**Kick-off: low-price robot vacuum cleaner**

A discount household brand wants a round robot vacuum cleaner to sell under its own label, and we are to develop and build it. Its buyers live in small flats with hard floors. They want to press one button, leave the room and come back to a swept floor, with no app and no set-up. Plan for 30,000 a year.

- **Cost:** it will sell for about 45 euros. That leaves us 16 euros for parts and assembly, battery included and wall adapter excluded.
- **Size:** it must run under furniture with 70 mm of clearance. The body may be 290 mm across, and the whole may weigh 1.25 kg.
- **Running:** 90 minutes on a charge, at a rated 5.5 W.
- **Charging:** within ten hours, from the brand's existing adapter (9 V DC, barrel plug 5.5 x 2.1 mm).
- **Cleaning:** dust, hair, sand and small crumbs, without blowing dust about. It holds at least 0.25 l, and is emptied without tools. It also wipes the floor with a dry, washable cloth.
- **Edges:** it sweeps at least 15 mm beyond the body on each side.
- **Travel:** at least 0.15 m/s. It must free itself from walls and furniture, and should cross door strips 5 mm high.
- **Handling:** people set it down hard. Allow 50 N on any wheel.
- **Safety:** EN 60335-2-2, including a jammed motor. The owner must be able to change the battery with a household screwdriver.

We have our own toolroom, plastics and sheet-metal shops, and assembly lines. Regular suppliers cover castings, turned and headed parts, springs, rubber, textiles, foam, circuit boards, motors, plating, printing and packaging.

## Design

**Getting away from a wall for the price of one motor**

The cost decides the drive. The usual layout has a motor and gearbox for each of two wheels, a bumper with switches, and one or two more motors for the side brushes. It steers well, but I can't see three or four geared motors, a battery and a fan inside 16 euros. So one motor will drive both the wheels and the brushes, and the steering has to come from the mechanism.

I put both driven wheels on one axle in a small turret at the front, free to swivel about an upright spindle. The spindle turns the axle through a 1:1 pair of mitre gears. While the floor holds the turret straight, the wheels roll. When the body meets a wall the wheels stand, and the same torque swings the turret until they find a free direction. No wire crosses the swivel, so it can turn endlessly.

The swing point follows from friction. With wheels of 15 mm radius, 20.7 mm either side of the spindle, a torque T loads one tyre with T/2 x (1/0.015 + 1/0.0207) = 57.5 T. I estimate 3.4 N on the front, so 1.7 N a wheel. At a friction of 0.8 that tyre slips at 0.024 N m, or 1.6 N of thrust.

This also limits climbing: sin a = 1.6/3.4 gives the driven wheels a step of 15 x (1 - cos a), about 1.8 mm. Wheels 40 mm across would use up the furniture height and gain nothing, because the turret would then swing at 1.4 N and the step stays under 2 mm. The rear wheels, which are only pulled, do worse: with 7.4 N on them, tan a = 1.6/7.4 gives 0.3 mm without a run-up. The 5 mm door strip is lost with this drive. That miss stays open until the brand decides.

The motor is a 130-size brushed type, 8,000 rpm at 1.5 mN m. A worm on a 24-tooth wheel, then stages of 18:34 and 20:32, give 72.5:1. The wheels turn at 110 rpm, which is 0.17 m/s. A third of the torque goes to the brushes; the rest gives 1.0 x 72.5 x 0.46 = 33 mN m at the spindle, against the 24 needed to swing.

The worm wheel's shaft comes out on top of the gearbox. A gear there meshes with its twin, which gives two outputs turning opposite ways. Each drives a brush through a round belt, 2.2:1 down, at 150 rpm. The belt slips when a brush snags. The brushes stand 81.5 mm out and sweep 65 mm, so they reach 16.5 mm past the body's side. Their circles leave 33 mm between them, and the suction mouth behind is 60 mm wide.

**Air, dust and battery in a 60 mm body**

A roller brush would lift larger crumbs, but needs its own drive, bearings and a tunnel across the body. I leave it out and rely on a narrow mouth, 60 x 6 mm and 2.5 mm off the floor, with a rubber lip behind it. I want 6 m/s there to lift sand: 6 m/s x 360 mm² is 2.2 l/s. A 52 mm impeller at 10,000 rpm has a tip speed of 27 m/s. Whether it delivers that flow through a dusty filter is to be tested.

The bin stands over the mouth, behind the turret, and steps up to pass shallowly over the fan. The air rises through a riser with a rubber flap, leaves through a felt filter and enters the fan from above. Blowing out through the floor would be the shortest way, but scatters the dust ahead of the next pass. So the duct runs back over the battery to 18 slots in the rear skirt.

Running 5.5 W for 1.5 h takes 8.3 Wh. A lithium cell would hold it, but brings a protection circuit and a closely controlled charger. Four AA nickel-metal hydride cells do without both. At 1.8 Ah they would hold 8.6 Wh, which leaves almost nothing for ageing, so I take 2.1 Ah in the same size: 4.8 V x 2.1 Ah = 10.1 Wh. They charge through a resistor from the 9 V adapter, at 0.26 A for nine and a half hours. That puts in 2.47 Ah, 1.18 times what they hold. They lie two by two under the duct.

The cloth is on a holder that floats 1.5 mm up and down and rests by its own weight, about 0.1 N. A spring behind it would eat into the 1.6 N that swings the turret.

**What each piece is made of**

At 30,000 a year nearly every shaped plastic piece is moulded. Skin, chassis, bin and fan housing are ABS, with drafted walls mostly 1.5 to 2.4 mm thick and 3 mm in the chassis floor and the shell's skirt. The reduction pairs acetal with nylon wherever teeth meet. The mitre and take-off pairs are acetal on acetal, in grease. Steel shafts are cold-headed and knurled, and the gear shafts run in plain greased bores. Gaskets, filter, flap and cloth are die-cut from sheet, and the lip is cut from an extruded profile.

The gearbox base roofs the turret's well and keeps dirt out of the body. The front of the robot hangs on its three screws, so each sits in an ear shaped as a channel 8.6 mm deep. With 50 N on each wheel, the 3 mm axle sees 50 x 8.05 / 2.65 = 152 MPa in the turret's wall.

The main board carries the charging socket, four keyed sockets for switch, drive, fan and battery, and a small controller. The controller starts the motors one after the other and cuts both after two seconds of a jam. The wires run clear of the belts, and clips hold the drive's and the switch's.

**Putting it together, and taking it apart at home**

The drive is built as a unit: spindle and turret body under the base, gears and motor into it, cover on, then wheels and turret cap from below. It goes on the chassis over the well. Then come the brush shafts, belts, fan, board and battery. The top shell, already carrying its ring and front band, closes over these with six screws from below. Bin, lid, brushes and mop go on last.

The owner presses the lid's front edge, which tips it up at the rear, and lifts out the bin. The brushes and the mop pull off. The battery door has a tongue and one screw, and the connector comes out on its leads.

**Against the brief**

- Cost: not costed; parts and assembly must be added up against the 16 euros before release. The single drive motor, plain bearings, simple cells and lack of navigation serve it.
- Furniture height: met, 60 mm of 70. Body: met, 260.5 mm over the front band, of 290. Mass: met, 1.1 kg of 1.25.
- Rated power: met, 4.8 V x 1.15 A = 5.5 W.
- 90 minutes: to be tested. 2.1 Ah / 1.15 A gives 110 minutes on a new pack. 90 minutes take 1.73 Ah, so a pack that has lost more than 18% of its capacity will fall short; with cells of 1.8 Ah, a loss of 4% would be enough.
- Charging: to be tested; nine and a half hours as designed, but the controller's firmware is still to be written.
- Pick-up and clean exhaust: to be tested. I expect crumbs over about 1.5 mm to stay behind. Is that enough for the brand, or should we price a roller brush?
- Bin: missed. It has about 0.30 l gross, but only some 0.14 l lies below the flap. It must grow until 0.25 l lies there, in a body within 290 mm across and under 70 mm high; weight and brush reach then need working out again. Emptying without tools: met; the bin's cover has two clips that open by thumb.
- Washable cloth: met; it peels off its holder. How well it wipes under 0.1 N is to be tested.
- Edges: 16.5 mm on each side with straight bristles; to be tested, because they trail in use and then reach less. Under 15 mm, the tufts must be longer.
- Speed: 0.17 m/s at 4.8 V and rated load, but missed near the end of a charge. The motor has 4.8 V / 1.4 A = 3.4 ohms, so at the 4.0 V cut-off and 0.45 A it gives 0.17 x (4.0 - 1.5) / (4.8 - 1.5) = 0.13 m/s, below 0.15. The reduction must come down to 63:1, which leaves 63 x 0.46 = 29 mN m for the swing; then it is to be tested.
- Freeing itself: to be tested. It depends on the floor's friction.
- Door strips of 5 mm: missed; the driven wheels climb just under 2 mm, the rear ones less. Does the brand accept that, or will it pay for two larger driven wheels that carry most of the weight, with a geared motor each? The mouth, 2.5 mm off the floor, the brush hubs and the mop must then give way to the strip too.
- 50 N on a wheel: to be tested. The gearbox ears are the place to watch; I estimate 30 MPa there.
- EN 60335-2-2 and the jam cut-off: to be tested.
- Battery change: met, with one screw.
- One button, no app or set-up: met, with one latching switch. Whether the robot covers a small flat in 90 minutes without navigation is to be tested.

One more weakness: nothing senses a drop, so the robot must be kept away from stairs. A falling robot can hit someone, so drop sensors round the chassis's edge must stop the drive in time, then reverse it, or the robot stands there with the floor half swept. Their places and the stopping distance are to be worked out, and whether it backs clear is to be tested; they and a motor driver that can reverse add cost.

The model that follows has neither the drop sensors and their reversing driver nor the larger bin nor the new reduction yet. All three hold up its release.

design.py (build123d, millimetres) builds the pieces and their assembly, and ends with product, the parts list, where each made piece names the folder of its shop programs. Its other words: bodies: what moves as one, the first standing still; joins: how the copies of a body hold; joints: a tree, each at 0 in the pose drawn; holds_by: the pair that keeps a setting, or hand, or load; lifted: off the floor for this move; stops: copies that meet at the end of a range; couples: gears, screws, belts and cables; rolls: how it runs on the floor; cables: drawn only; order: each copy with the way it comes from, and how far; show: about six seconds of the product at work; along: threaded on before the wire is fixed; limbs: a latch, tab or flap that bends as part of its piece; yearly: how many are made in a year; spec: the ratings, loads, sizes and flows of such a product; drives: what moves each axis; tools: tool points with their payload. Part 1 of 3:

FILE: design.py
"""Round robot vacuum cleaner, 260 x 60: one motor drives a swivelling two-wheel turret and two side brushes, another the fan."""

from math import acos, asin, atan2, cos, degrees, dist, hypot, pi, radians, sin, sqrt, tan

from build123d import *


ADD, CUT, TRIM = Mode.ADD, Mode.SUBTRACT, Mode.INTERSECT
ORIGIN = [(0, 0)]


def polar(r, angle):
    """A place at that angle from the front (-y) toward +x."""
    return r * sin(radians(angle)), -r * cos(radians(angle))


def pair(*spots):
    """Each place, and its twin on the other side."""
    return [(side * x, y) for x, y in spots for side in (1, -1)]


def around(centre, spots):
    return [(centre[0] + x, centre[1] + y) for x, y in spots]


# Mouldings
DRAFT, FINE_DRAFT, LEAD, PILOT_LAND = 1, 0.6, 0.3, 2
WALL, THIN = 2, 1.6
PLAY, GRIP, LIGHT_GRIP = 0.2, 0.08, 0.05  # on the diameter: a running fit, a press fit, and one in thin ABS or of a plug
END_FLOAT = 0.2  # at each thrust face
BARB, BARB_L, RAMP, FIRM_RAMP = 0.7, 2.4, 0.8, 0.3  # the slope of a catch that is pulled open, and of one that holds harder
BIG_SCREW, LONG_SCREW, BIG_PILOT, BIG_CLEAR, BIG_BOSS = (2.6, 8), (2.6, 10), 2.05, 2.9, 5.8
SMALL_SCREW, SMALL_PILOT, SMALL_CLEAR, SMALL_BOSS = (2.2, 6.5), 1.75, 2.5, 5

# Skin
BODY_R, HEIGHT = 130, 60
UNDER, FLOOR, SEAM = 5, 8, 10
SKIRT, RIM_R, RIM_Z = 3, 129.6, 46
LID_R, LID_SAG, LID_GAP = 92, 4, 0.3
DOME_R = (LID_R**2 + LID_SAG**2) / (2 * LID_SAG)
LID_WALL, DECK_DROP, DECK = 2.4, 2.6, 2.4
DECK_RS = (34, 66, LID_R + LID_GAP)
RING_R, RING_Z = 106.3, 53.7
BAND_ARC, BAND_R, BAND_LOW, BAND_EDGE_R, BAND_SEAT_R, BAND_CORNER = 124, 130.5, 19.5, 123, 127.6, 3.5
STRIP_ARC, STRIP_LOW, STRIP_HIGH, STRIP_NOSE, STRIP = 120, 23.2, 39.6, 13, 1.2
STRIP_Z = (STRIP_LOW + STRIP_HIGH) / 2
BUTTON, CAP_D, CAP_TOP, COLLAR_D, COLLAR_TOP = (0, -114.5), 12.5, 55, 17, 52.8
BRUSH, BRUSH_R, TUFTS, FILAMENTS, TUFT_SPREAD = (81.5, -38), 65, 10, 13, 18
BRUSH_ANGLES = (-26, 210)

# Fastening of the skin
SHELL_SCREWS, SHELL_JOINT = pair(*(polar(118, a) for a in (25, 80, 138))), 35
RING_SCREWS, RING_FOOT = pair(*(polar(99.4, a) for a in (45, 135))), 47.8
TAB_XS, TAB, TAB_W, TAB_REACH_R, TAB_BARB = (35, 92), 1.3, 6, 118, 0.5
HOOK_X, HOOK_W, HOOK, HOOK_BARB, HOOK_RAMP = 85, 12, 2, 0.8, 0.6
LID_RIB, LID_RIB_W, CROSS_RIB_YS, HOOK_RIB_Y = (64, 34), 1.3, (14, 23), 5
RECESS_X, RECESS_W, RECESS_Z, WINDOW_W = 89.5, 34, 32, HOOK_W + 3
TIP_Y, TIP_Z, TIP_DEPTH = -55, 53.5, 4.5  # pressed at its front edge, the lid tips over a step of the deck, and its rear edge comes up
CAP_FOOT, COLLAR_FOOT, COLLAR_BORE, BUTTON_TRAVEL = 45.8, 47, CAP_D + 0.8, 2
GUSSET_ANGLES, SHELL_RIB_ANGLES, SHELL_RIB_LOW = (14, 38, 52, 66, 94, 108, 122, 152), (35, 56, 70, 95, 110, 125, 155, 172), 40
FLOOR_RIB, FLOOR_RIB_ANGLES = (74, 121), (4, 18, 32)

# Turret and idlers
TURRET, WELL_R, WELL_TOP = (0, -88), 32.5, 32
WHEEL_R, IDLER_R, TYRE, TYRE_W, TYRE_STRETCH, HUB_W, TREADS, SPOKES = 15, 13, 3.5, 10, 0.3, 11.8, 28, 5
SHAFT_D, SEAT_D, SHOULDER_D, STEP_CONE = 3, 3.5, 5, 0.5  # a gear's knurled seat is larger than what the gear passes on its way there
AXLE_L, WHEEL_X, HUB_FLANGE, HUB_SEAT, IDLER_BOSS = 48, 14.1, 1.6, 5.5, (-0.7, 13.3)
TURRET_R, TURRET_X, TURRET_SCREWS = 19, 13.6, [(0, 13.6), (0, -13.6)]
MITRE_M, MITRE_Z, MITRE_DISH, MITRE_BACK, MITRE_HUB = 0.75, 20, 7.2, 10.4, 11.4
IDLER, IDLER_PIN_L, PIN_SLOT, PIN_ARM_ROOT = (70, 65), 26, SHAFT_D + 0.3, 6.4
LIP_WINDOWS = pair(*around(IDLER, pair((IDLER_PIN_L / 2 - 1.2, 0))))

# Gearbox, about the turret's axis; bores and teeth are greased
MODULE, THINNING, PRESSURE = 0.5, 0.05, 20
WORM_WHEEL_Z, FIRST_PINION_Z, MIDDLE_Z, SECOND_PINION_Z, OUTPUT_Z = 24, 18, 34, 20, 32
TAKE_OFF_M, TAKE_OFF_Z = 0.75, 16
RATIO = WORM_WHEEL_Z * MIDDLE_Z / FIRST_PINION_Z * OUTPUT_Z / SECOND_PINION_Z
TAKE_OFF = (TAKE_OFF_M * TAKE_OFF_Z / 2, 25)
STAGE = MODULE * (FIRST_PINION_Z + MIDDLE_Z) / 2  # both spur stages have this centre distance
MIDDLE_ANGLE = atan2(TAKE_OFF[1], TAKE_OFF[0]) - acos(hypot(*TAKE_OFF) / 2 / STAGE)
MIDDLE = (STAGE * cos(MIDDLE_ANGLE), STAGE * sin(MIDDLE_ANGLE))
WORM_R, WORM_L, WORM_X, WORM_Z = 2.5, 12, 13.5, 37
WORM_THINNING = 0.1  # more than a spur tooth's: its thread runs aslant between the wheel's straight teeth
WORM_Y = TAKE_OFF[1] + MODULE * WORM_WHEEL_Z / 2 + WORM_R
BASE_TOP, GEAR_LOW, GEAR_MID, GEAR_HIGH, CASE_TOP = WELL_TOP + THIN, 34.7, 38.5, 41.6, 42.4
MIDDLE_STEP = GEAR_MID + 2 * END_FLOAT  # the middle wheel passes clear over worm wheel and output gear, however they float
CASE = (-10.5, 16, -10, 38)
MOTOR_X, MOTOR_L, MOTOR_D, MOTOR_H, MOTOR_SHAFT = 16, 25, 20, 15, 2
CRADLE = (MOTOR_X - 0.1, MOTOR_X + MOTOR_L + 0.1, WORM_Y - MOTOR_D / 2 - 0.1, WORM_Y + MOTOR_D / 2 + 0.1)
CRADLE_Z, HOOD_Z = WORM_Z - MOTOR_H / 2, WORM_Z + MOTOR_H / 2
TYRE_ROOM = (29.5, 26.5)  # radii of the cone that the cradle keeps out of, at its underside and at the well's roof
BASE_SCREWS, COVER_SCREWS = [(38.5, -10), (-38.5, -10), (-29, 27.5)], [(-13.8, 13), (30, 19.3), (0, -13.3)]
EAR_ROOTS, EAR_W, EAR_RIB, EAR_TOP = [(0, -10), (0, -10), (-4, 9)], 9.4, 1.5, 40.6
PIN_D, PIN_L, PIN_Z = 2, 10, 33.2
HEAD_H, SPINDLE_TIP, JOURNAL_TOP, TAKE_OFF_FOOT, MOTOR_TIP = 1, GEAR_HIGH - 1.4, 43.6, WELL_TOP - 0.4, 8.5
WORM_SEAT = MOTOR_TIP - MOTOR_X + WORM_X
SWITCH_BOARD_Z, SWITCH_SCREWS, SWITCH_PADS, SWITCH_H = 35.2, pair((13.4, 0)), [(-7.5, 5.3), (-7.5, 2.7)], 6.7
SWITCH_BOARD_OUTLINE = [(-17, -5.5), (17, -5.5), (17, 7.5), (-17, 7.5)]

# Brush drive
BELT_D, BELT_Z, SMALL_PULLEY_R, BIG_PULLEY_R, PULLEY_W = 1.5, 47.4, 4.5, 10, 3.7
TAKE_OFF_LOW, TAKE_OFF_HIGH, TAKE_OFF_TOP = CASE_TOP + THIN + END_FLOAT, BELT_Z - 1.05, BELT_Z + PULLEY_W / 2
PULLEY_SEAT = TAKE_OFF_TOP - 1.1  # the floor of each pulley's blind bore, on its shaft's tip
PULLEY_ROOM = 1.3  # between the take-off pulleys and the top shell
BRUSH_SHAFT_D, HEX, HEX_LOW, HEX_H = 4, 5, 4.2, 6.5
E_CLIP_D, E_CLIP, GROOVE_D, GROOVE_W = 7, 0.6, 3.2, 0.64  # DIN 6799
BRUSH_WELL_R, BRUSH_WELL_TOP, TOWER_D, TOWER_TOP = 21, 15.5, 9.8, 42.3
BUSH_D, BUSH_L, BUSH_FLANGE_D, BUSH_FLANGE = 6.2, 6, 8.5, 1
GROOVE_TOP, PULLEY_FOOT = BRUSH_WELL_TOP - BUSH_FLANGE - END_FLOAT, TOWER_TOP + BUSH_FLANGE + END_FLOAT
HUB_R, HUB_LOW, HUB_RIM, HUB_ARM, HUB_ARM_W, HUB_BARB = 13, HEX_LOW - THIN, 8.4, 1.25, 2.8, 0.5
TUFT_HOLE, TUFT_GRIP, TUFT_Z, TUFT_DEPTH, TUFT_DROOP = 2.5, 0.1, 5.2, 4.2, 12

# Air path
MOUTH_Y, MOUTH_W, MOUTH_L, MOUTH_LOW, MOUTH_GATE, FLANGE_TOP = 4, 60, 6, 2.5, 4.6, FLOOR + 1.5  # 2.2 l/s rise at 6 m/s, and lift sand and small crumbs
FOAM, FOAM_FITTED, GASKET_RIM = 2, 1.4, 3.5
MOUTH_SCREWS, MOUTH_BOSS_TOP = [(0, 30), *pair((24, 30))], 14
LIP_Y, LIP_W, LIP, LIP_HEAD = 11.5, 64, 1.4, 1.2
SCRAPER_SECTION = [(LIP_Y + u, z) for u, z in ((-LIP / 2, FLOOR), (-0.4, 0.4), (0.4, 0.4), (LIP / 2, FLOOR - LIP_HEAD), (5, FLOOR - LIP_HEAD), (5, FLOOR))]
BIN_X, BIN_FRONT, BIN_STEP, BIN_R, BIN_CORNER = 68, -38.8, 22, 82, 34
BIN_WALL, BIN_LOW, BIN_SHELF, BIN_TOP, BIN_PLAY, BIN_WELL_LOW = 1.5, FLANGE_TOP + FOAM_FITTED, 40.7, 51.5, 0.7, 18
CHIMNEY_TOP, FLAP, FLAP_LAND = 36, 0.3, 7
CLIP_X, CLIP, CLIP_W, LUG_Z, THUMB_X, THUMB_Z = BIN_X + 1.2, 1.4, 10, 40, BIN_X + 8, 35
FILTER_W, FILTER_L, FILTER_Y, FILTER_Z, FILTER_FELT = 60, 34, 56, 45, 1
FAN, FAN_LOW, FAN_FLOOR, FAN_TOP, INLET_D = (0, 58), 26.5, 28, 37, 26
IMPELLER_R, BLADES, GRILLE_SPOKES, GASKET_SEAT = 26, 9, 8, BIN_SHELF - FOAM_FITTED
FAN_MOTOR_D, FAN_MOTOR_L, FAN_MOTOR_SCREWS = 24.4, 18, pair((8.5, 0))
FAN_SCREWS = [(-36, -13), (38, -13), *pair((29.5, 55))]
DUCT_X, DUCT_BEND, DUCT_END_R, FLUE_Y = 22, 62, BODY_R - SKIRT - 0.9, 108.5
VENTS, VENT_PITCH, VENT_W, VENT_ROWS = 9, 4.6, 3, [(15.5, 25), (27, 36.5)]

# Battery, board and cloth
CELL_D, CELL_L = 14.5, 50.5  # AA cells, IEC HR6
BATTERY_Y, BAY, BAY_TOP, DOOR = 91, (-56.5, 52, 76, 106), 23, 1.8
DOOR_SCREW, DOOR_SLIDE, TONGUE_W = (58.5, BATTERY_Y), 3, 12
LEAD_SOCKET, LEAD_SOCKET_SIZE, LEAD_PLUG_OUT = (-44.5, 87), (3.9, 7.1, 18.7), 5  # JST RCY
LEAD_NICHE, NICHE_TOP, LEAD_HOLE, LEAD_HOLE_D = (BAY[0] + 0.4, -19.5, 82.5, 99.5), 32, (-49, 95), 7.5
JAWS, JAW_W, JAW_BARB = (LEAD_SOCKET[0] + LEAD_SOCKET_SIZE[2] / 2, LEAD_SOCKET[1]), 5, 0.4
BOARD, BOARD_Z, PCB = (-103, 0), 13, 1.6
BOARD_OUTLINE = [(-20, -9), (20, -9), (20, 47), (-9, 47), (-20, 15)]
BOARD_SCREWS, BOARD_RESTS = [(-2, -4.5), (-4, 42)], [(18, 45.5), (-17, 7), (18, 8)]
JACK, JACK_H, JACK_HOLE, LAMP = (-9.6, 0), 6.5, 11.5, (-15.5, 12)
SOCKET_X, SOCKET_YS, SOCKET_PITCH = 15.5, {"switch": 14.5, "drive": 23.5, "fan": 32.5, "battery": 41.5}, 2.5  # JST XH
WIRE_D, WIRE_CLIPS, SWITCH_CLIP = 1.4, pair((36, -47)), (-27, 4)  # the last about the turret's axis
CLOTH_W, CLOTH_L, CLOTH_Y, CLOTH = 100, 48, 47, 1.5
TAPE_W, TAPE_L, TAPE, TAPES = 90, 10, 0.5, [(0, 17), (0, -17)]
HOLDER_LOW, HOLDER_TOP, HOLDER_TAB, HOLDER_TAB_W = CLOTH + TAPE, 3.5, (59, -12), 14
FINGER_DISHES = [(side * 52, side * 72, 26, 44) for side in (1, -1)]
MOP_FLOAT = UNDER - HOLDER_TOP  # up and down; the mop lies on the floor by its own weight
CLOTH_HOOK_X, CLOTH_HOOK_W, CLOTH_HOOK, CLOTH_BARB, SLEEVE_X, SLEEVE_TOP = 22.7, 8, 1.5, 0.9, 21.5, 16
CLOTH_CATCH = SLEEVE_TOP + MOP_FLOAT - 0.2


# Features

def turned(profile, at=ORIGIN, mode=ADD, arc=360, mid=180):
    """Revolves (r, z) or (r, z, fillet) corners about an upright axis at each place; an arc lies evenly about the bearing mid."""
    with BuildPart(mode=Mode.PRIVATE) as one:
        with BuildSketch(Plane.XZ.rotated((0, 0, mid - arc / 2))) as section:
            Polygon(*[p[:2] for p in profile], align=None)
            for r, z, radius in (p for p in profile if len(p) == 3):
                fillet(section.vertices().sort_by_distance((r, z, 0))[0], radius)
        revolve(axis=Axis.Z, revolution_arc=arc)
    with Locations(*at):
        add(one.part, mode=mode)


def lean(length, draft=DRAFT):
    return abs(length) * tan(radians(draft))


def boss(at, d, root, tip, mode=ADD, draft=FINE_DRAFT, lead=0):
    """A round post, or a drafted pocket, d across at its tip."""
    way = 1 if tip > root else -1
    end = [(d / 2, tip - way * lead), (d / 2 - lead, tip)] if lead else [(d / 2, tip)]
    turned([(0, root), (d / 2 + lean(tip - root, draft), root), *end, (0, tip)], at, mode)


def hole(at, d, mouth, end, lead=LEAD, both=False, land=None):
    """A cored hole with a lead-in at its mouth, or at both ends. With land, it is d across for that depth only, and has draft beyond."""
    way = 1 if end > mouth else -1
    near = [(d / 2 + lead, mouth), (d / 2, mouth + way * lead)] if lead else [(d / 2, mouth)]
    far = [(d / 2, end - way * lead), (d / 2 + lead, end)] if both else [(d / 2, end)]
    if land:
        far = [(d / 2, mouth + way * land), (d / 2 - lean(abs(end - mouth) - land, FINE_DRAFT), end)]
    turned([(0, mouth), *near, *far, (0, end)], at, CUT)


def pad(sketch, root, tip, mode=ADD, draft=DRAFT, at=ORIGIN):
    """Extrudes an outline from the height root to the height tip, narrowing by its draft."""
    with BuildPart(mode=Mode.PRIVATE) as one:
        extrude(sketch, abs(tip - root), taper=draft)
        if tip < root:
            mirror(about=Plane.XY, mode=Mode.REPLACE)
    with Locations(*[(x, y, root) for x, y in at]):
        add(one.part, mode=mode)


def oblong(x0, x1, y0, y1, r=0, grow=0):
    with BuildSketch(mode=Mode.PRIVATE) as outline:
        with Locations(((x0 + x1) / 2, (y0 + y1) / 2)):
            Rectangle(abs(x1 - x0) + 2 * grow, abs(y1 - y0) + 2 * grow)
        if r:
            fillet(outline.vertices(), r)
    return outline.sketch


def block(w, l, root, tip, at=ORIGIN, mode=ADD, r=0, draft=DRAFT):
    pad(oblong(-w / 2, w / 2, -l / 2, l / 2, r), root, tip, mode, draft, at)


def prism(corners, plane, width, mode=ADD, twin=None):
    """Extrudes a polygon evenly to both sides of its plane; with twin, mirrored about that plane too."""
    with BuildPart(mode=Mode.PRIVATE) as one:
        with BuildSketch(plane):
            Polygon(*corners, align=None)
        extrude(amount=width / 2, both=True)
        if twin:
            mirror(about=twin)
    add(one.part, mode=mode)


def ribs(r0, r1, thick, root, tip, angles, at=ORIGIN, mode=ADD):
    """Radial ribs about each place."""
    with BuildPart(mode=Mode.PRIVATE) as one:
        pad(oblong(r0, r1, -thick / 2, thick / 2), root, tip, draft=FINE_DRAFT)
    with Locations(*[Location((x, y, 0), a) for x, y in at for a in angles]):
        add(one.part, mode=mode)


def hook(x, thick, width, root, catch, inward=False, barb=BARB, ramp=RAMP):
    """A snap arm on each side, from the height root, with its face at x. Its barb meets the ledge at the height catch."""
    way, out = (1 if catch > root else -1), (-1 if inward else 1)
    pad(oblong(-thick / 2, thick / 2, -width / 2, width / 2), root, catch + way * BARB_L, draft=FINE_DRAFT, at=pair((x - out * thick / 2, 0)))
    corners = [(-0.5, -0.5 * ramp), (barb, barb * ramp), (barb, barb * ramp + 0.3), (-0.5, BARB_L)]
    prism([(x + out * u, catch + way * v) for u, v in corners], Plane.XZ, width - 1, twin=Plane.YZ)


def dome_z(r, drop=0):
    """Height of the lid's top, or of a sphere that lies drop below it."""
    return HEIGHT - DOME_R + sqrt((DOME_R - drop) ** 2 - r**2)


def shoulder_z(r, drop=0):
    return RING_Z + (RIM_Z - RING_Z) * (r - RING_R) / (RIM_R - RING_R) - drop


def deck(drop):
    """Corners of the deck under the lid, from the axis outward."""
    return [(0, dome_z(DECK_RS[0], drop)), *[(r, dome_z(r, drop)) for r in DECK_RS]]


def domed(r, drop, rest, mode=ADD):
    """Revolves a section whose top is the dome, lowered by drop, out to r; rest are its other corners, back to the axis."""
    with BuildSketch(Plane.XZ) as section:
        with BuildLine():
            CenterArc((0, HEIGHT - DOME_R), DOME_R - drop, 90, -degrees(asin(r / (DOME_R - drop))))
            Polyline((r, dome_z(r, drop)), *rest, (0, dome_z(0, drop)))
        make_face()
    revolve(section.sketch, Axis.Z, mode=mode)


def front_arc(profile, arc, nose, mode=ADD, corner=0):
    """A section swept round the front. nose draws what is kept at each end, in the wall's plane and 0 at the end; corner rounds the band's top edge in plan."""
    with BuildPart(mode=Mode.PRIVATE) as sector:
        turned(profile, arc=arc + 4, mid=-90)
        end = Plane(origin=(*polar(BODY_R + 4, arc / 2), 0), x_dir=(*polar(1, arc / 2 + 90), 0), z_dir=(*polar(1, arc / 2), 0))
        with BuildPart(mode=Mode.PRIVATE) as offcut:
            with BuildSketch(end):
                add(oblong(nose.bounding_box().center().X, 10, 0, HEIGHT))
                add(nose, mode=CUT)
            extrude(amount=-16)
            if corner:
                with BuildSketch(Plane(origin=(*polar(BAND_EDGE_R + BAND_CORNER, arc / 2), 0), x_dir=(*polar(1, arc / 2 + 90), 0), z_dir=(0, 0, 1))):
                    add(oblong(0.1 - BAND_CORNER, 2, 0, 2 * BAND_CORNER))
                    with Locations((0.1 - BAND_CORNER, 0)):
                        Circle(corner, mode=CUT)
                extrude(amount=HEIGHT)
            mirror(about=Plane.YZ)
        add(offcut.part, mode=CUT)
    add(sector.part, mode=mode)


def band_nose(grow=0):
    with BuildSketch(mode=Mode.PRIVATE) as nose:
        Polygon((-16, BAND_LOW - 1), (grow - 0.3, BAND_LOW - grow - 0.1), (grow + 0.4, HEIGHT + 1), (-16, HEIGHT + 1), align=None)
        fillet(nose.vertices().sort_by_distance((0, BAND_LOW, 0))[0], 4 + grow)
    return nose.sketch


def strip_nose(grow=0):
    with BuildSketch(mode=Mode.PRIVATE) as nose:
        with Locations((-STRIP_NOSE, STRIP_Z)):
            Ellipse(STRIP_NOSE + grow, STRIP_HIGH - STRIP_Z + grow + 0.05)
    return nose.sketch


def tab_y(x, r=TAB_REACH_R):
    return -sqrt(r**2 - x**2)


def blades(x0, x1, height, root, tip):
    """A drafted blade along y on each side, at the strip's height."""
    with BuildPart(mode=Mode.PRIVATE) as blade:
        with BuildSketch(Plane.XZ.offset(-root)):
            add(oblong(x0, x1, STRIP_Z - height / 2, STRIP_Z + height / 2))
        with BuildSketch(Plane.XZ.offset(-tip)):
            add(oblong(x0, x1, STRIP_Z - height / 2, STRIP_Z + height / 2, grow=-lean(tip - root, 0.8)))
        loft(ruled=True)
        mirror(about=Plane.YZ)
    return blade.part


def tab_windows(x):
    root, catch = tab_y(x - 3, BAND_R + 1), tab_y(x) - 0.15
    return blades(x - 2.4, x + lean(catch - root, 0.8), TAB_W + 0.6, root, catch)


def bin_outline(grow):
    x, front, r = BIN_X + grow, BIN_FRONT - grow, BIN_R + grow
    with BuildSketch(mode=Mode.PRIVATE) as outline:
        with BuildLine():
            Polyline((-x, sqrt(r**2 - x**2)), (-x, front), (x, front), (x, sqrt(r**2 - x**2)))
            ThreePointArc((x, sqrt(r**2 - x**2)), (0, r), (-x, sqrt(r**2 - x**2)))
        make_face()
        fillet(outline.vertices().group_by(Axis.Y)[-1], 15 + grow)
        fillet(outline.vertices().group_by(Axis.Y)[0], BIN_CORNER + grow)
    return outline.sketch


def bin_form(grow, low, shelf, top=BIN_TOP):
    """The bin's body, larger all round by grow: deep in front, shallow over the fan."""
    with BuildPart(mode=Mode.PRIVATE) as form:
        pad(bin_outline(grow + lean(top - BIN_TOP)), top, low)
        step, slope = BIN_STEP + grow, lean(1)
        prism([(step - slope * BIN_SHELF, 0), (step + slope * (shelf - BIN_SHELF), shelf), (BODY_R, shelf), (BODY_R, 0)], Plane.YZ, 2 * BODY_R, CUT)
    return form.part


def finger_recesses(grow):
    """A funnel on each side of the bin, which leads the lid's hook into its window; larger all round by grow."""
    with BuildPart(mode=Mode.PRIVATE) as recess:
        for z, x, half, r in ((RECESS_Z + WALL - grow, HOOK_X + 0.9, WINDOW_W / 2, 1), (dome_z(BIN_X, DECK_DROP - 0.2), RECESS_X, RECESS_W / 2, 6)):
            with BuildSketch(Plane.XY.offset(z)):
                add(oblong(BIN_X - 8, x, -half, half, r + grow, grow))
        loft(ruled=True)
        mirror(about=Plane.YZ)
    return recess.part


def lid_dip(grow):
    """The room into which the lid's front edge is pressed, larger all round by grow. Its floor is raised over the take-off pulleys."""
    seat, slope = LID_R + LID_GAP + grow, TIP_DEPTH / (LID_R + TIP_Y)
    room = PULLEY_ROOM + WALL - grow
    reach = grooved_rim(SMALL_PULLEY_R)[-1][0] + room
    with BuildPart(mode=Mode.PRIVATE) as dip:
        prism([(TIP_Y + grow, TIP_Z - grow), (TIP_Y + grow + 0.2, HEIGHT), (-BODY_R, HEIGHT), (-BODY_R, TIP_Z - grow - slope * (BODY_R + TIP_Y))], Plane.YZ, 2 * BODY_R)
        turned([(0, SHELL_RIB_LOW), (seat - 0.2, SHELL_RIB_LOW), (seat + 0.2, HEIGHT + 1), (0, HEIGHT + 1)], mode=TRIM, mid=270)
        block(2 * (TAKE_OFF[0] + reach), 2 * reach, BELT_Z, TAKE_OFF_TOP + room, around(TURRET, [(0, TAKE_OFF[1])]), CUT, reach - WALL)
    return dip.part


def vent_slots():
    """Two rows through the rear of the skirt."""
    with BuildPart(mode=Mode.PRIVATE) as slots:
        with BuildSketch(Plane(origin=(0, BODY_R + 1, 0), x_dir=(1, 0, 0), z_dir=(0, -1, 0))):
            for low, high in VENT_ROWS:
                with Locations((0, (low + high) / 2)), GridLocations(VENT_PITCH, 0, VENTS, 1):
                    RectangleRounded(VENT_W + 0.1, high - low, 1)
        extrude(amount=SKIRT + 3.5, taper=DRAFT)
    return slots.part


def wheel_pocket(grow, root):
    """The room of an idler, larger all round by grow."""
    with BuildPart(mode=Mode.PRIVATE) as pocket:
        block(IDLER_BOSS[1] - IDLER_BOSS[0] + 1 + 2 * grow, 2 * (IDLER_R + 2 + grow), root, 2 * IDLER_R + 1.5 + grow)
        fillet(pocket.edges().filter_by(Axis.X).group_by(Axis.Z)[-1], IDLER_R - 1 + grow)
    return pocket.part


def flank(m, teeth, r):
    """Half the angle that an involute tooth takes up at the radius r."""
    pitch, involute = m * teeth / 2, lambda a: tan(a) - a
    return (pi * m / 2 - THINNING * m / MODULE) / (2 * pitch) + involute(radians(PRESSURE)) - involute(acos(min(1, pitch * cos(radians(PRESSURE)) / r)))


def spur(teeth, low, high, m=MODULE):
    """Spur teeth with round roots; one points along +x."""
    pitch = m * teeth / 2
    radii, spot = (pitch - m, pitch, pitch + m), lambda r, a: (r * cos(a), r * sin(a))
    with BuildSketch(Plane.XY.offset(low)) as outline:
        with BuildLine():
            for a in (2 * pi * k / teeth for k in range(teeth)):
                rise, fall = ([spot(r, a + side * flank(m, teeth, r)) for r in radii] for side in (-1, 1))
                ThreePointArc(*rise)
                Line(rise[2], fall[2])
                ThreePointArc(*fall)
                ThreePointArc(fall[0], spot(pitch - 1.3 * m, a + pi / teeth), spot(radii[0], a + 2 * pi / teeth - flank(m, teeth, radii[0])))
        make_face()
    extrude(outline.sketch, high - low)


def grooved_rim(r):
    """The corners of a pulley's rim, upward, for a round belt that runs at the radius r."""
    half = [(r + 0.55, PULLEY_W / 2), (r + 0.55, 1.05), (r - BELT_D / 2, 0.5)]
    return [(u, BELT_Z - v) for u, v in half] + [(u, BELT_Z + v) for u, v in half[::-1]]


def scroll(grow):
    """The fan's spiral, of two arcs, and its duct to the rear."""
    with BuildSketch(mode=Mode.PRIVATE) as spiral:
        with BuildLine():
            near = CenterArc((0, -1.5), IMPELLER_R + 3.5 + grow, 80, 190)
            far = CenterArc((0, 4), IMPELLER_R + 9 + grow, 270, 103)
            Line(far @ 1, near @ 0)
        make_face()
    with BuildSketch(mode=Mode.PRIVATE) as duct:
        turn = (IMPELLER_R + 8.9) * cos(radians(13)), 4 + (IMPELLER_R + 8.9) * sin(radians(13))
        end = BODY_R - FAN[1]
        Polygon((30, 6), turn, (DUCT_X, DUCT_BEND), (DUCT_X, end), (-DUCT_X, end), (-DUCT_X, 47), (6, 26), align=None)
        if grow:
            offset(amount=grow, kind=Kind.INTERSECTION)
    return spiral.sketch, duct.sketch


def end_at_skirt(low, high):
    """Trims the fan's duct, which is open at the rear, to the inside of the skirt."""
    boss([(-FAN[0], -FAN[1])], 2 * DUCT_END_R - 0.4, low, high, TRIM, DRAFT)


# Skin

def make_top_shell():
    edge, under = RING_R + 0.2, DECK_DROP + DECK
    seat_z, inner = RING_Z - WALL, BODY_R - SKIRT
    with BuildPart() as shell:
        # What hangs under the deck
        add(bin_form(BIN_PLAY + WALL, BIN_WELL_LOW, BIN_SHELF - LEAD - THIN, HEIGHT))
        add(finger_recesses(WALL))
        add(lid_dip(WALL))
        boss(SHELL_SCREWS, BIG_BOSS, HEIGHT, SHELL_JOINT, lead=LEAD)
        boss(RING_SCREWS, SMALL_BOSS + 4, HEIGHT, RING_FOOT - THIN)
        ribs(edge + 4, inner + 0.1, 1.6, HEIGHT, SHELL_RIB_LOW, [side * a - 90 for a in SHELL_RIB_ANGLES for side in (1, -1)])
        for x in TAB_XS:
            pad(oblong(-2.3, 0.1, tab_y(x), tab_y(x, inner - 0.5) - 1), HEIGHT, STRIP_Z - TAB_W / 2 - 1, draft=FINE_DRAFT, at=[(x, 0)])
            pad(oblong(2.3, -0.1, tab_y(x), tab_y(x, inner - 0.5) - 1), HEIGHT, STRIP_Z - TAB_W / 2 - 1, draft=FINE_DRAFT, at=[(-x, 0)])
        turned([*deck(DECK_DROP + 1), (edge + 1, seat_z - 1), (edge + 2, shoulder_z(edge + 2, 1.5)), (inner + 0.2, shoulder_z(inner, 1.5)),
                (inner + 0.2, SEAM), (0, SEAM)], mode=TRIM)
        # Deck, shoulder and skirt
        turned([*deck(DECK_DROP), (edge, seat_z), (edge + 0.1, shoulder_z(edge + 0.1)), (RIM_R, RIM_Z, 1.2), (BODY_R, SEAM + LEAD),
                (inner + 0.6, SEAM + LEAD), (inner, SEAM + 1), (RIM_R - SKIRT, shoulder_z(RIM_R - SKIRT, SKIRT)),
                (edge + WALL + 0.3, shoulder_z(edge + WALL, SKIRT)), (edge + WALL, seat_z - DECK - 0.1), *deck(under)[::-1]])
        # The front wall steps in behind the band
        back = BAND_SEAT_R - WALL
        turned([(back + 0.1, BAND_LOW - WALL), (inner + 0.5, BAND_LOW - WALL), (inner + 0.5, RIM_Z - 1),
                (BAND_EDGE_R - WALL, shoulder_z(BAND_EDGE_R - WALL, 1)),
                (BAND_EDGE_R - WALL + 0.2, shoulder_z(BAND_EDGE_R - WALL, 4)), (back - 0.25, shoulder_z(back, 4))], arc=BAND_ARC + 2, mid=-90)
        front_arc([(BAND_SEAT_R + 0.3, BAND_LOW - 0.1), (BODY_R + 2, BAND_LOW - 0.1), (BODY_R + 2, COLLAR_TOP), (BAND_EDGE_R - 0.25, COLLAR_TOP),
                   (BAND_EDGE_R - 0.1, shoulder_z(BAND_EDGE_R, 1.8)), (BAND_SEAT_R, shoulder_z(BAND_SEAT_R, 1.8))],
                  BAND_ARC, band_nose(0.15), CUT, BAND_CORNER + 0.15)
        for x in TAB_XS:
            window = oblong(x - 0.05, x + TAB + TAB_BARB + 0.4, STRIP_Z - TAB_W / 2 - 0.15, STRIP_Z + TAB_W / 2 + 0.15)
            with BuildSketch(Plane.XZ.offset(-tab_y(x + 3, back - 1))) as windows:
                add(window)
                mirror(about=Plane.YZ)
            extrude(windows.sketch, 10, mode=CUT)
        # Button collar
        with BuildPart(mode=Mode.PRIVATE) as collar:
            turned([(0, COLLAR_FOOT), (COLLAR_D / 2 + 0.1, COLLAR_FOOT), (COLLAR_D / 2 - 0.05, COLLAR_TOP, 1), (0, COLLAR_TOP)], [BUTTON])
            turned([(0, 0), (edge + 0.4, 0), (edge + 0.4, HEIGHT), (0, HEIGHT)], mode=CUT)
            turned([(BAND_EDGE_R - 0.3, 0), (BODY_R, 0), (BODY_R, HEIGHT), (BAND_EDGE_R - 0.5, HEIGHT)], mode=CUT)
        add(collar.part)
        boss([BUTTON], COLLAR_BORE, SHELL_RIB_LOW, HEIGHT - 4, CUT)
        # Bin well, finger recesses, and the dip that lets the lid tip
        add(bin_form(BIN_PLAY, BIN_WELL_LOW - 2, BIN_SHELF - LEAD, HEIGHT), mode=CUT)
        hole([FAN], INLET_D + 16, BIN_SHELF, BIN_SHELF - 3, 0)
        add(finger_recesses(0), mode=CUT)
        block(HOOK + 1.4, WINDOW_W - 0.4, RECESS_Z + WALL + 0.5, RECESS_Z - 1, pair((HOOK_X - HOOK / 2 - 0.66, 0)), CUT)
        add(lid_dip(0), mode=CUT)
        # Exhaust grille, screw holes, charging socket and lamp
        add(vent_slots(), mode=CUT)
        hole(SHELL_SCREWS, BIG_PILOT, SHELL_JOINT, SHELL_JOINT + 12, land=PILOT_LAND)
        boss(RING_SCREWS, SMALL_BOSS + 0.3, HEIGHT - 4, RING_FOOT, CUT)
        hole(RING_SCREWS, SMALL_CLEAR, RING_FOOT - THIN, RING_FOOT)
        with BuildSketch(Plane.YZ.offset(4 - BODY_R)):
            with Locations((JACK[1], BOARD_Z + PCB + JACK_H)):
                Circle(JACK_HOLE / 2)
            with Locations((LAMP[1], BOARD_Z + PCB + 4)):
                Circle(1.25)
        extrude(amount=-6, mode=CUT)
    return shell.part


def make_lid():
    with BuildPart() as lid:
        rim = dome_z(LID_R - WALL, DECK_DROP)
        domed(LID_R - 0.05, 0, [(LID_R, rim), (0, rim)])
        fillet(lid.edges().sort_by(SortBy.LENGTH)[-2], 0.6)
        domed(LID_R - WALL, LID_WALL, [(LID_R - WALL + 0.1, rim - 1), (0, rim - 1)], CUT)
        foot, top, (x, y) = BIN_TOP + BIN_WALL, dome_z(LID_RIB[1], LID_WALL / 2), LID_RIB
        with BuildPart(mode=Mode.PRIVATE) as rib:
            pad(oblong(-x, x, -y, y, y - 4), top, foot, draft=FINE_DRAFT)
            with BuildPart(mode=Mode.PRIVATE) as bays:
                pad(oblong(-x, x, -y, y, y - 4 - LID_RIB_W, -LID_RIB_W), foot, top, draft=FINE_DRAFT)
                block(2 * HOOK_X, LID_RIB_W, top, foot, [(0, side * v) for v in CROSS_RIB_YS for side in (1, -1)], CUT, draft=FINE_DRAFT)
            add(bays.part, mode=CUT)
            block(2 * HOOK_X - HOOK, LID_RIB_W, top, foot, [(0, HOOK_RIB_Y), (0, -HOOK_RIB_Y)], draft=FINE_DRAFT)
            domed(LID_R - WALL, LID_WALL - 0.4, [(LID_R - WALL, foot - 1), (0, foot - 1)], TRIM)
        add(rib.part)
        block(HOOK + 1.1, HOOK_W + 0.6, dome_z(HOOK_X, 1), BIN_TOP, pair((HOOK_X - HOOK / 2 + 0.35, 0)))
        hook(HOOK_X - 0.05, HOOK, HOOK_W, BIN_TOP, RECESS_Z, barb=HOOK_BARB, ramp=HOOK_RAMP)
    return lid.part


def make_ring():
    inner = LID_R + LID_GAP
    with BuildPart() as ring:
        turned([(inner, dome_z(inner, DECK_DROP)), (RING_R, RING_Z - WALL + 0.03), (RING_R - 0.05, RING_Z, 0.4), (inner + 0.05, dome_z(inner, 0.1), 0.4)])
        boss(RING_SCREWS, SMALL_BOSS, RING_Z, RING_FOOT, lead=LEAD)
        hole(RING_SCREWS, SMALL_PILOT, RING_FOOT, RING_FOOT + 5.5)
    return ring.part


def strip_section(grow=0):
    r = BAND_R - STRIP
    return [(r, STRIP_LOW - grow), (BAND_R + 10 * grow, STRIP_LOW - 1.3 * grow), (BAND_R + 10 * grow, STRIP_HIGH + 1.3 * grow), (r, STRIP_HIGH + grow)]


def make_front_band():
    seat = BAND_SEAT_R + 0.05
    with BuildPart() as band:
        front_arc([(seat + 0.3, BAND_LOW), (BAND_R, BAND_LOW + 0.03, 0.7), (BAND_R, shoulder_z(BAND_R, -0.3), 3),
                   (BAND_EDGE_R, shoulder_z(BAND_EDGE_R, -0.2), 0.4),
                   (BAND_EDGE_R, shoulder_z(BAND_EDGE_R, 1.75)), (seat, shoulder_z(seat, 1.75))], BAND_ARC, band_nose(), corner=BAND_CORNER)
        # Four snap tabs, each with a window for its barb behind the strip
        for x in TAB_XS:
            root, tip = tab_y(x + TAB, BAND_SEAT_R + 0.9), tab_y(x) + BARB_L
            add(blades(x - TAB_BARB - 0.3, x + TAB + 0.2, TAB_W, root, tip))
            prism([(x - TAB_BARB - 1, tip - 2.3), (x + 0.3, tip + 0.01), (x - TAB_BARB - 1, tip + 0.01)], Plane.XY.offset(STRIP_Z), 2 * TAB_W, CUT, Plane.YZ)
            add(tab_windows(x), mode=CUT)
        front_arc(strip_section(0.1), STRIP_ARC, strip_nose(0.1), CUT)
    return band.part


def make_front_strip():
    with BuildPart() as strip:
        front_arc(strip_section(), STRIP_ARC, strip_nose())
    return strip.part


def make_button_cap():
    r, roof = CAP_D / 2, CAP_TOP - THIN
    with BuildPart() as cap:
        turned([(0, roof), (r - 1.35, roof), (r - 1.2, CAP_FOOT), (r + 0.1, CAP_FOOT), (r, CAP_TOP - 0.2, 0.9), (4.5, CAP_TOP), (4.3, CAP_TOP - 0.4),
                (3.6, CAP_TOP - 0.4), (3.4, CAP_TOP), (0, CAP_TOP)])
        block(3, 4, CAP_FOOT, COLLAR_FOOT, pair((r + 0.5, 0)))  # ears under the collar
        boss(ORIGIN, 5.2, roof, COLLAR_FOOT)
        block(3, 2, COLLAR_FOOT, roof, mode=CUT, draft=FINE_DRAFT)  # for the switch's 3 x 2 stem
    return cap.part


def make_chassis():
    lip, wells, idlers = BODY_R - SKIRT - 0.2, pair(BRUSH), pair(IDLER)
    base_screws, fan_screws = around(TURRET, BASE_SCREWS), around(FAN, FAN_SCREWS)
    tower_middle = (BRUSH_WELL_TOP + TOWER_TOP) / 2
    with BuildPart() as chassis:
        turned([(0, UNDER), (BODY_R - 0.1, UNDER, 4), (BODY_R, SEAM), (lip, SEAM), (lip - 0.1, SEAM + 3.4), (lip - 0.6, SEAM + 4),
                (lip - 1.7, SEAM + 4), (lip - 1.8, FLOOR), (0, FLOOR)])
        # All that stands on the floor
        ribs(lip - 7, lip - 1, 1.4, FLOOR - 1, SEAM + 2.5, [side * a - 90 for a in GUSSET_ANGLES for side in (1, -1)])
        boss(SHELL_SCREWS, BIG_BOSS + 3.4, FLOOR, SHELL_JOINT + 1.2)
        boss([TURRET], 2 * (WELL_R + WALL), FLOOR, WELL_TOP)
        boss(base_screws, BIG_BOSS, FLOOR, WELL_TOP)
        ribs(WELL_R + 1, WELL_R + 5.5, 1.4, FLOOR, WELL_TOP - 2, [degrees(atan2(y, x)) for x, y in BASE_SCREWS], [TURRET])
        boss(wells, 2 * (BRUSH_WELL_R + WALL), FLOOR, BRUSH_WELL_TOP + WALL)
        boss(wells, TOWER_D, BRUSH_WELL_TOP, TOWER_TOP)
        ribs(4, 10, 1.4, BRUSH_WELL_TOP + 1, BRUSH_WELL_TOP + 9, (45, 135, 225, 315), wells)
        with Locations(*idlers):
            add(wheel_pocket(WALL, UNDER + 1))
        block(IDLER_PIN_L + 4.5, SHAFT_D + 3.4, FLOOR, IDLER_R + SHAFT_D / 2 + WALL, idlers)
        pad(oblong(*BAY, 4, WALL + 0.1), FLOOR, BAY_TOP + WALL)
        pad(oblong(BAY[1], DOOR_SCREW[0] + 9, BATTERY_Y - 7.5, BATTERY_Y + 7.5, 2), FLOOR, UNDER + DOOR + WALL)
        boss([DOOR_SCREW], BIG_BOSS + 0.6, FLOOR, 16)
        with BuildPart(mode=Mode.PRIVATE) as flue:  # open toward the grille
            pad(oblong(-DUCT_X, DUCT_X, FLUE_Y, BODY_R + 5, 3, WALL + 0.3), FLOOR, FAN_LOW)
            pad(oblong(-DUCT_X, DUCT_X, FLUE_Y, BODY_R + 10, 1), FAN_LOW, FLOOR, CUT)
            boss(ORIGIN, 2 * DUCT_END_R - 0.6, FLOOR, FAN_LOW, TRIM)
        add(flue.part)
        boss(fan_screws, BIG_BOSS, FLOOR, FAN_LOW)
        boss(MOUTH_SCREWS, BIG_BOSS, FLOOR, MOUTH_BOSS_TOP, lead=LEAD)
        block(2, 22, FLOOR, BIN_LOW, [(0, -22), *pair((22, -22), (44, -18), (56, 8))])  # the bin stands on these
        ribs(FLOOR_RIB[0], FLOOR_RIB[1], 1.8, FLOOR, SEAM + 2.5, FLOOR_RIB_ANGLES)
        boss(around(BOARD, BOARD_SCREWS), SMALL_BOSS, FLOOR, BOARD_Z)
        boss(around(BOARD, BOARD_RESTS), 2.4, FLOOR, BOARD_Z)
        block(4, 1.5, FLOOR, FLOOR + 7, [(x, y + side * (WIRE_D + 0.75)) for x, y in WIRE_CLIPS for side in (1, -1)])
        block(3 + 2 * THIN, CLOTH_HOOK_W + 1 + 2 * THIN, FLOOR, SLEEVE_TOP, pair((SLEEVE_X, CLOTH_Y)))
        for dish in FINGER_DISHES:
            pad(oblong(*dish, 7, WALL), FLOOR, SEAM + WALL)
        pad(oblong(*LEAD_NICHE, 5, THIN + 0.1), BAY_TOP + WALL, NICHE_TOP + THIN)
        # Wells and pockets, open underneath
        boss([TURRET], 2 * WELL_R, UNDER, WELL_TOP, CUT)
        pad(oblong(*CRADLE, grow=THIN + 0.6), WELL_TOP + 1, CRADLE_Z - THIN - 0.4, CUT, at=[TURRET])
        boss(wells, 2 * BRUSH_WELL_R, UNDER, BRUSH_WELL_TOP, CUT)
        for end in (BRUSH_WELL_TOP, TOWER_TOP):
            hole(wells, BUSH_D - GRIP, end, tower_middle, land=BUSH_L - BUSH_FLANGE)
        boss(SHELL_SCREWS, BIG_BOSS - 0.2, UNDER, SHELL_JOINT - THIN, CUT)
        hole(SHELL_SCREWS, BIG_BOSS + 0.3, SHELL_JOINT + 1.2, SHELL_JOINT)
        hole(SHELL_SCREWS, BIG_CLEAR, SHELL_JOINT - THIN, SHELL_JOINT)
        with Locations(*idlers):
            add(wheel_pocket(0, UNDER), mode=CUT)
        # Each end of an idler pin snaps between two arms
        block(IDLER_PIN_L + 0.6, PIN_SLOT, UNDER, IDLER_R + SHAFT_D / 2, idlers, CUT, draft=FINE_DRAFT)
        block(3.6, 8, IDLER_R + 5, PIN_ARM_ROOT, LIP_WINDOWS, CUT, draft=FINE_DRAFT)
        for x, y in LIP_WINDOWS:
            for side in (1, -1):
                block(2.2, 1.1, PIN_ARM_ROOT, IDLER_R - 1, [(x, y + side * (PIN_SLOT + 1.1) / 2)], draft=FINE_DRAFT)
                prism([(y + side * u, IDLER_R + v) for u, v in ((2, -4), (2, -1), (1.2, -1), (1.2, -1.5))], Plane.YZ.offset(x), 1.8)
        # Battery bay
        pad(oblong(*BAY, 2), UNDER, BAY_TOP, CUT)
        pad(oblong(BAY[0] - 1.2, BAY[1] + 1.2 + DOOR_SLIDE, BAY[2] - 1.2, BAY[3] + 1.2, 3), UNDER, UNDER + DOOR, CUT)
        pad(oblong(BAY[1], DOOR_SCREW[0] + 4.7 + DOOR_SLIDE, BATTERY_Y - 5.2, BATTERY_Y + 5.2, 3), UNDER, UNDER + DOOR, CUT)
        pad(oblong(BAY[0] - 2.6, BAY[0] + 1, BATTERY_Y - TONGUE_W / 2 - 0.4, BATTERY_Y + TONGUE_W / 2 + 0.4), UNDER, FLOOR + WALL, CUT)
        # Over the pack, a niche with two jaws keeps its connector, which comes out on its leads
        pad(oblong(*LEAD_NICHE, 3.4), BAY_TOP, NICHE_TOP, CUT)
        hole([LEAD_HOLE], LEAD_HOLE_D, NICHE_TOP, NICHE_TOP + THIN)
        with BuildPart(mode=Mode.PRIVATE) as jaws:
            hook(LEAD_SOCKET_SIZE[0] / 2, 1.1, JAW_W, NICHE_TOP, NICHE_TOP - LEAD_SOCKET_SIZE[1], inward=True, barb=JAW_BARB)
        with Locations(Location((*JAWS, 0), 90)):
            add(jaws.part)
        block(JAW_W, LEAD_SOCKET_SIZE[0] + 0.06, NICHE_TOP + THIN, NICHE_TOP, [JAWS], CUT)
        block(5.6, 1.4, BAY_TOP + 1, FLOOR + 3, [(BAY[0] + 2.4, BATTERY_Y + side * 12.5) for side in (1, -1)])
        hole([DOOR_SCREW], 2.3, UNDER + DOOR, 16)
        # Suction mouth, scraper, the mop's guides and finger room over its tabs
        block(MOUTH_W + 3.5, MOUTH_L + 3.5, FLOOR, UNDER, [(0, MOUTH_Y)], CUT, 3.7)
        block(LIP_W + 0.4, LIP + 0.4, FLOOR, UNDER, [(0, LIP_Y)], CUT)
        block(LIP_W + 0.6, 6.4, FLOOR, FLOOR - LIP_HEAD + 0.15, [(0, LIP_Y + 2.2)], CUT)
        block(3.3, CLOTH_HOOK_W + 0.7, UNDER, SLEEVE_TOP, pair((SLEEVE_X, CLOTH_Y)), CUT)
        for dish in FINGER_DISHES:
            pad(oblong(*dish, 5), UNDER, SEAM, CUT)
        hole(base_screws, BIG_PILOT, WELL_TOP, FLOOR + 1.5, land=PILOT_LAND)
        hole(fan_screws, BIG_PILOT, FAN_LOW, FLOOR, land=PILOT_LAND)
        hole(MOUTH_SCREWS, BIG_PILOT, MOUTH_BOSS_TOP, UNDER + 1.8)
        hole(around(BOARD, BOARD_SCREWS), SMALL_PILOT, BOARD_Z, UNDER + WALL)
    return chassis.part


def make_battery_door():
    top = UNDER + DOOR
    with BuildPart() as door:
        pad(oblong(*BAY, 2.8, 1), UNDER, top)
        pad(oblong(BAY[1] - 4, DOOR_SCREW[0] + 4.5, BATTERY_Y - 5, BATTERY_Y + 5, 2.8), UNDER, top)
        pad(oblong(-CELL_L + 2, CELL_L - 4, -0.6, 0.6), top, top + 2.2, at=[(0, BATTERY_Y + side * 13.8) for side in (1, -1)])  # stiffeners beside the cells
        tongue = [(0.8, UNDER), (0.7, FLOOR + THIN), (-4.4, FLOOR + THIN), (-5, FLOOR + 0.6), (-4.4, FLOOR + 0.05), (-1.15, FLOOR + 0.05), (-1.1, UNDER)]
        prism([(BAY[0] + u, z) for u, z in tongue], Plane.XZ.offset(-BATTERY_Y), TONGUE_W)
        turned([(0, UNDER), (2.85, UNDER), (1.55, UNDER + 1.3), (1.55, top), (0, top)], [DOOR_SCREW], CUT)
    return door.part


def make_battery_pad():
    with BuildPart() as foam:
        block(-2 * LEAD_NICHE[1] - 2, CELL_D + 6, 0, FOAM, r=2, draft=0)
    return foam.part


# Gearbox and turret, about the turret's axis

def ear(screw, root, grow=0):
    with BuildSketch(mode=Mode.PRIVATE) as outline:
        SlotCenterPoint([(a + b) / 2 for a, b in zip(screw, root)], screw, EAR_W + 2 * grow)
    return outline.sketch


def tyre_room(grow=0):
    """Cones off the corner of the motor's cradle, which the tyres pass as the turret swings; wider by grow."""
    (wide, narrow), low = TYRE_ROOM, CRADLE_Z - THIN
    top = narrow - (wide - narrow) * THIN / (WELL_TOP - low)
    turned([(0, low), (wide + grow, low), (top + grow, BASE_TOP), (0, BASE_TOP)], mode=CUT)

def make_gearbox_base():
    shafts, low = pair(TAKE_OFF), CRADLE_Z - THIN
    switch_screws = around((0, BUTTON[1] - TURRET[1]), SWITCH_SCREWS)
    with BuildPart() as base:
        with BuildSketch(mode=Mode.PRIVATE) as plate:
            Circle(WELL_R + WALL)
            add(oblong(*CASE, 4, THIN + 0.2))
            add(oblong(*CRADLE, 1.5, THIN + 0.4))
            for screw, root in zip(BASE_SCREWS, EAR_ROOTS):
                add(ear(screw, root, 0.2))
            with Locations(*COVER_SCREWS):
                Circle(SMALL_BOSS / 2 + 0.5)
        pad(plate.sketch, WELL_TOP, BASE_TOP, draft=0)
        # The front of the robot hangs on the three screws: a channel runs from the case out round each
        for screw, root in zip(BASE_SCREWS, EAR_ROOTS):
            pad(ear(screw, root), BASE_TOP, EAR_TOP, draft=FINE_DRAFT)
        for screw, root in zip(BASE_SCREWS, EAR_ROOTS):
            pad(ear(screw, root, -EAR_RIB), EAR_TOP, BASE_TOP, CUT, FINE_DRAFT)
        pad(oblong(*CASE, 4, THIN + 0.1), BASE_TOP, CASE_TOP)
        pad(oblong(*CRADLE, 1.5, THIN + 0.3), BASE_TOP, CASE_TOP)
        with BuildPart(mode=Mode.PRIVATE) as trough:
            pad(oblong(*CRADLE, 1.5, THIN + 0.2), WELL_TOP, low)
            tyre_room()
        add(trough.part)
        turned([(WELL_R - 1.8, WELL_TOP), (WELL_R - 1.7, WELL_TOP - WALL), (WELL_R - 0.8, WELL_TOP - WALL),
                (WELL_R - 0.35, WELL_TOP - 1.4), (WELL_R - 0.35, WELL_TOP)])  # spigot in the well
        turned([(4.3, WELL_TOP), (4.4, WELL_TOP - 3), (5.5, WELL_TOP - 3), (5.85, WELL_TOP - 2.6), (5.9, WELL_TOP)])  # pivot of the turret
        boss(COVER_SCREWS, SMALL_BOSS, BASE_TOP, CASE_TOP)
        boss(switch_screws, SMALL_BOSS - 0.4, BASE_TOP, SWITCH_BOARD_Z)
        boss(switch_screws, SMALL_BOSS - 0.4, WELL_TOP, WELL_TOP - WALL)
        pad(oblong(CASE[0], CASE[1] - THIN - 0.2, *CASE[2:], 2.4), CASE_TOP, BASE_TOP, CUT)
        with BuildPart(mode=Mode.PRIVATE) as pocket:
            pad(oblong(*CRADLE, grow=0.15), CASE_TOP, CRADLE_Z, draft=FINE_DRAFT)
            tyre_room(WALL)
        add(pocket.part, mode=CUT)
        block(1.2, 1, CRADLE_Z, CASE_TOP - 2, [(MOTOR_X + x, WORM_Y + side * (MOTOR_D / 2 + 0.4)) for x in (3, MOTOR_L - 3) for side in (1, -1)],
              draft=FINE_DRAFT)  # crush ribs keep the worm in mesh
        block(1.5, 4, BASE_TOP, EAR_TOP + 3, around(SWITCH_CLIP, pair((WIRE_D + 0.75, 0))))  # grips the switch's wires
        block(5, 6.6, CASE_TOP, WORM_Z - 3.2, [(MOTOR_X - 1, WORM_Y)], CUT)
        block(5, 16, CASE_TOP, BASE_TOP + 0.2, [(MOTOR_X + MOTOR_L + 1, WORM_Y)], CUT)
        boss([(0, 0), MIDDLE], 7, BASE_TOP, GEAR_LOW - END_FLOAT)
        hole(ORIGIN, SHAFT_D + PLAY, WELL_TOP, GEAR_LOW)
        hole(shafts, SHAFT_D + PLAY, BASE_TOP, WELL_TOP)
        hole([MIDDLE], PIN_D, GEAR_LOW - END_FLOAT, PIN_Z)
        hole(BASE_SCREWS, BIG_CLEAR, BASE_TOP, WELL_TOP)
        hole(COVER_SCREWS, SMALL_PILOT, CASE_TOP, BASE_TOP + 0.5, land=PILOT_LAND)
        hole(switch_screws, SMALL_PILOT, SWITCH_BOARD_Z, WELL_TOP - WALL)
    return base.part


def make_gearbox_cover():
    shafts, top = pair(TAKE_OFF), CASE_TOP + THIN
    with BuildPart() as cover:
        with BuildSketch(mode=Mode.PRIVATE) as plate:
            add(oblong(*CASE, 4, THIN))
            add(oblong(*CRADLE, 1.5, THIN + 0.2))
            with Locations(*COVER_SCREWS):
                Circle(SMALL_BOSS / 2 + 0.4)
        pad(plate.sketch, CASE_TOP, top, draft=0)
        pad(oblong(*CRADLE, 1.5, THIN), top, HOOD_Z + 1.3)
        pad(oblong(*CRADLE, grow=0.1), CASE_TOP, HOOD_Z, CUT)
        boss([(0, 0), MIDDLE], 6.4, top, JOURNAL_TOP + 1.8)
        boss([(0, 0), MIDDLE, *shafts], 6, CASE_TOP, GEAR_HIGH + END_FLOAT)
        boss([(CASE[0] + 2.5, y) for y in (CASE[2] + 2.5, CASE[3] - 2.5)] + [(CASE[1] - THIN - 2.7, CASE[2] + 2.5)],
             4, CASE_TOP, CASE_TOP - 1.5, lead=LEAD)  # pilots in the case's corners
        hole(shafts, SHAFT_D + PLAY, GEAR_HIGH + END_FLOAT, top)
        hole(ORIGIN, SHAFT_D + PLAY, GEAR_HIGH + END_FLOAT, JOURNAL_TOP + 0.4)
        hole([MIDDLE], PIN_D + 0.1, GEAR_HIGH + END_FLOAT, PIN_Z + PIN_L + 0.3)
        hole(COVER_SCREWS, SMALL_CLEAR, top, CASE_TOP)
    return cover.part


def make_worm():
    lead, tip, root = pi * MODULE, WORM_R + MODULE, WORM_R - 1.25 * MODULE
    half = lambda r: lead / 4 + WORM_THINNING / 2 + (r - WORM_R) * tan(radians(PRESSURE))
    with BuildPart(mode=Mode.PRIVATE) as groove:
        with BuildLine():
            Helix(lead, lead, WORM_R)
        with BuildSketch(Plane.XZ):
            Polygon((root, -half(root)), (tip + 0.1, -half(tip + 0.1)), (tip + 0.1, half(tip + 0.1)), (root, half(root)), align=None)
        sweep(is_frenet=True)
    with BuildPart() as worm:
        with Locations(Rot(0, 0, 90)):
            Cylinder(tip, WORM_L, align=(Align.CENTER, Align.CENTER, Align.MIN))
        for turn in range(-3, 4):
            with Locations((0, 0, WORM_X - TAKE_OFF[0] + turn * lead)):
                add(groove.part, mode=CUT)
        hole(ORIGIN, MOTOR_SHAFT - GRIP, 0, WORM_SEAT)  # its floor stops on the shaft's tip
    return worm.part


def hollow_face(inner, outer, face, floor):
    """A ring-shaped recess that keeps a wheel's walls even."""
    turned([(inner, face), (outer, face), (outer - 0.1, floor), (inner + 0.1, floor)], mode=CUT)


def make_worm_wheel():
    with BuildPart() as gear:
        spur(WORM_WHEEL_Z, GEAR_LOW, GEAR_MID - 0.2)
        spur(FIRST_PINION_Z, GEAR_MID - 0.2, GEAR_HIGH)
        hollow_face(3.1, 4.3, GEAR_LOW, GEAR_LOW + 1.8)
        hole(ORIGIN, SEAT_D - GRIP, GEAR_LOW, GEAR_HIGH)
    return gear.part


def make_middle_gear():
    with BuildPart() as gear:
        spur(SECOND_PINION_Z, GEAR_LOW, MIDDLE_STEP)
        spur(MIDDLE_Z, MIDDLE_STEP, GEAR_HIGH)
        hollow_face(2.6, 6.5, GEAR_HIGH, GEAR_HIGH - 1.5)
        hole(ORIGIN, PIN_D + PLAY, GEAR_LOW, GEAR_HIGH)
    return gear.part


def make_output_gear():
    """Its blind bore stops on the spindle's tip, and its own journal runs in the cover."""
    with BuildPart() as gear:
        spur(OUTPUT_Z, GEAR_LOW, GEAR_MID - 0.3)
        hollow_face(3.2, 6, GEAR_MID - 0.3, GEAR_LOW + 1.8)
        boss(ORIGIN, 6, GEAR_MID - 0.3, GEAR_HIGH)
        boss(ORIGIN, SHAFT_D, GEAR_HIGH, JOURNAL_TOP, lead=LEAD)
        hole(ORIGIN, SHAFT_D - GRIP, GEAR_LOW, SPINDLE_TIP)
    return gear.part


def make_take_off_gear():
    """Its pulley is on top, so that the belt drops on with both gears in mesh."""
    with BuildPart() as gear:
        spur(TAKE_OFF_Z, TAKE_OFF_LOW + 0.2, TAKE_OFF_HIGH, TAKE_OFF_M)
        boss(ORIGIN, 6, TAKE_OFF_LOW + 0.2, TAKE_OFF_LOW)
        turned([(0, TAKE_OFF_HIGH), (SMALL_PULLEY_R + 0.4, TAKE_OFF_HIGH), *grooved_rim(SMALL_PULLEY_R)[2:], (0, TAKE_OFF_TOP)])
        hole(ORIGIN, SHAFT_D - GRIP, TAKE_OFF_LOW, PULLEY_SEAT)
    return gear.part


def make_mitre_gear():
    """The apex of its pitch cone is the origin."""
    r, slant = MITRE_M * MITRE_Z / 2, sqrt(0.5)
    cone, teeth = r / slant, MITRE_Z / slant
    tip = (r + MITRE_M * slant, r - MITRE_M * slant)
    with BuildPart(mode=Mode.PRIVATE) as gap:
        for k in (0.55, 1.25):
            with BuildSketch(Plane(origin=(0, 0, 2 * r * k), x_dir=(slant, 0, -slant), z_dir=(slant, 0, slant))):
                with BuildLine():
                    spots = [(k * u, pi / teeth - flank(MITRE_M, teeth, u)) for u in (cone - 1.25 * MITRE_M, cone, cone + 1.15 * MITRE_M)]
                    left, right = ([(u * cos(a), side * u * sin(a)) for u, a in spots] for side in (-1, 1))
                    ThreePointArc(*left)
                    Line(left[2], right[2])
                    ThreePointArc(*right[::-1])
                    Line(right[0], left[0])
                make_face()
        loft(ruled=True)
    with BuildPart() as gear:
        turned([(0, MITRE_DISH), (3.3, MITRE_DISH), (0.7 * tip[0], 0.7 * tip[1]), tip, (tip[0] + 0.1, MITRE_BACK), (3.2, MITRE_BACK),
                (3.1, MITRE_HUB), (0, MITRE_HUB)], mid=189)
        hollow_face(3.3, 5.8, MITRE_BACK, MITRE_BACK - 1.5)
        with PolarLocations(0, MITRE_Z):
            add(gap.part, mode=CUT)
        hole(ORIGIN, SEAT_D - GRIP, MITRE_DISH, MITRE_HUB)
    return gear.part


def gear_shaft(foot, collar, shoulder, seat_end, tip):
    """The corners of a shaft, upward: a journal if it has a foot, a collar on whose shoulder a gear stops, that gear's seat, and a journal to the tip."""
    r, big = SHAFT_D / 2, SHOULDER_D / 2
    journal = [(0, foot), (r - LEAD, foot), (r, foot + LEAD), (r, collar)] if foot < collar else [(0, collar)]
    return [*journal, (big - 0.2, collar), (big, collar + 0.2), (big, shoulder), (SEAT_D / 2, shoulder), (SEAT_D / 2, seat_end - STEP_CONE), (r, seat_end),
            (r, tip - LEAD), (r - LEAD, tip), (0, tip)]


SPINDLE_PROFILE = gear_shaft(MITRE_DISH - HEAD_H, MITRE_DISH - HEAD_H, MITRE_DISH, MITRE_HUB, SPINDLE_TIP - WHEEL_R)
TAKE_OFF_PROFILE = gear_shaft(TAKE_OFF_FOOT, BASE_TOP + END_FLOAT, GEAR_LOW, GEAR_HIGH + END_FLOAT, PULLEY_SEAT)
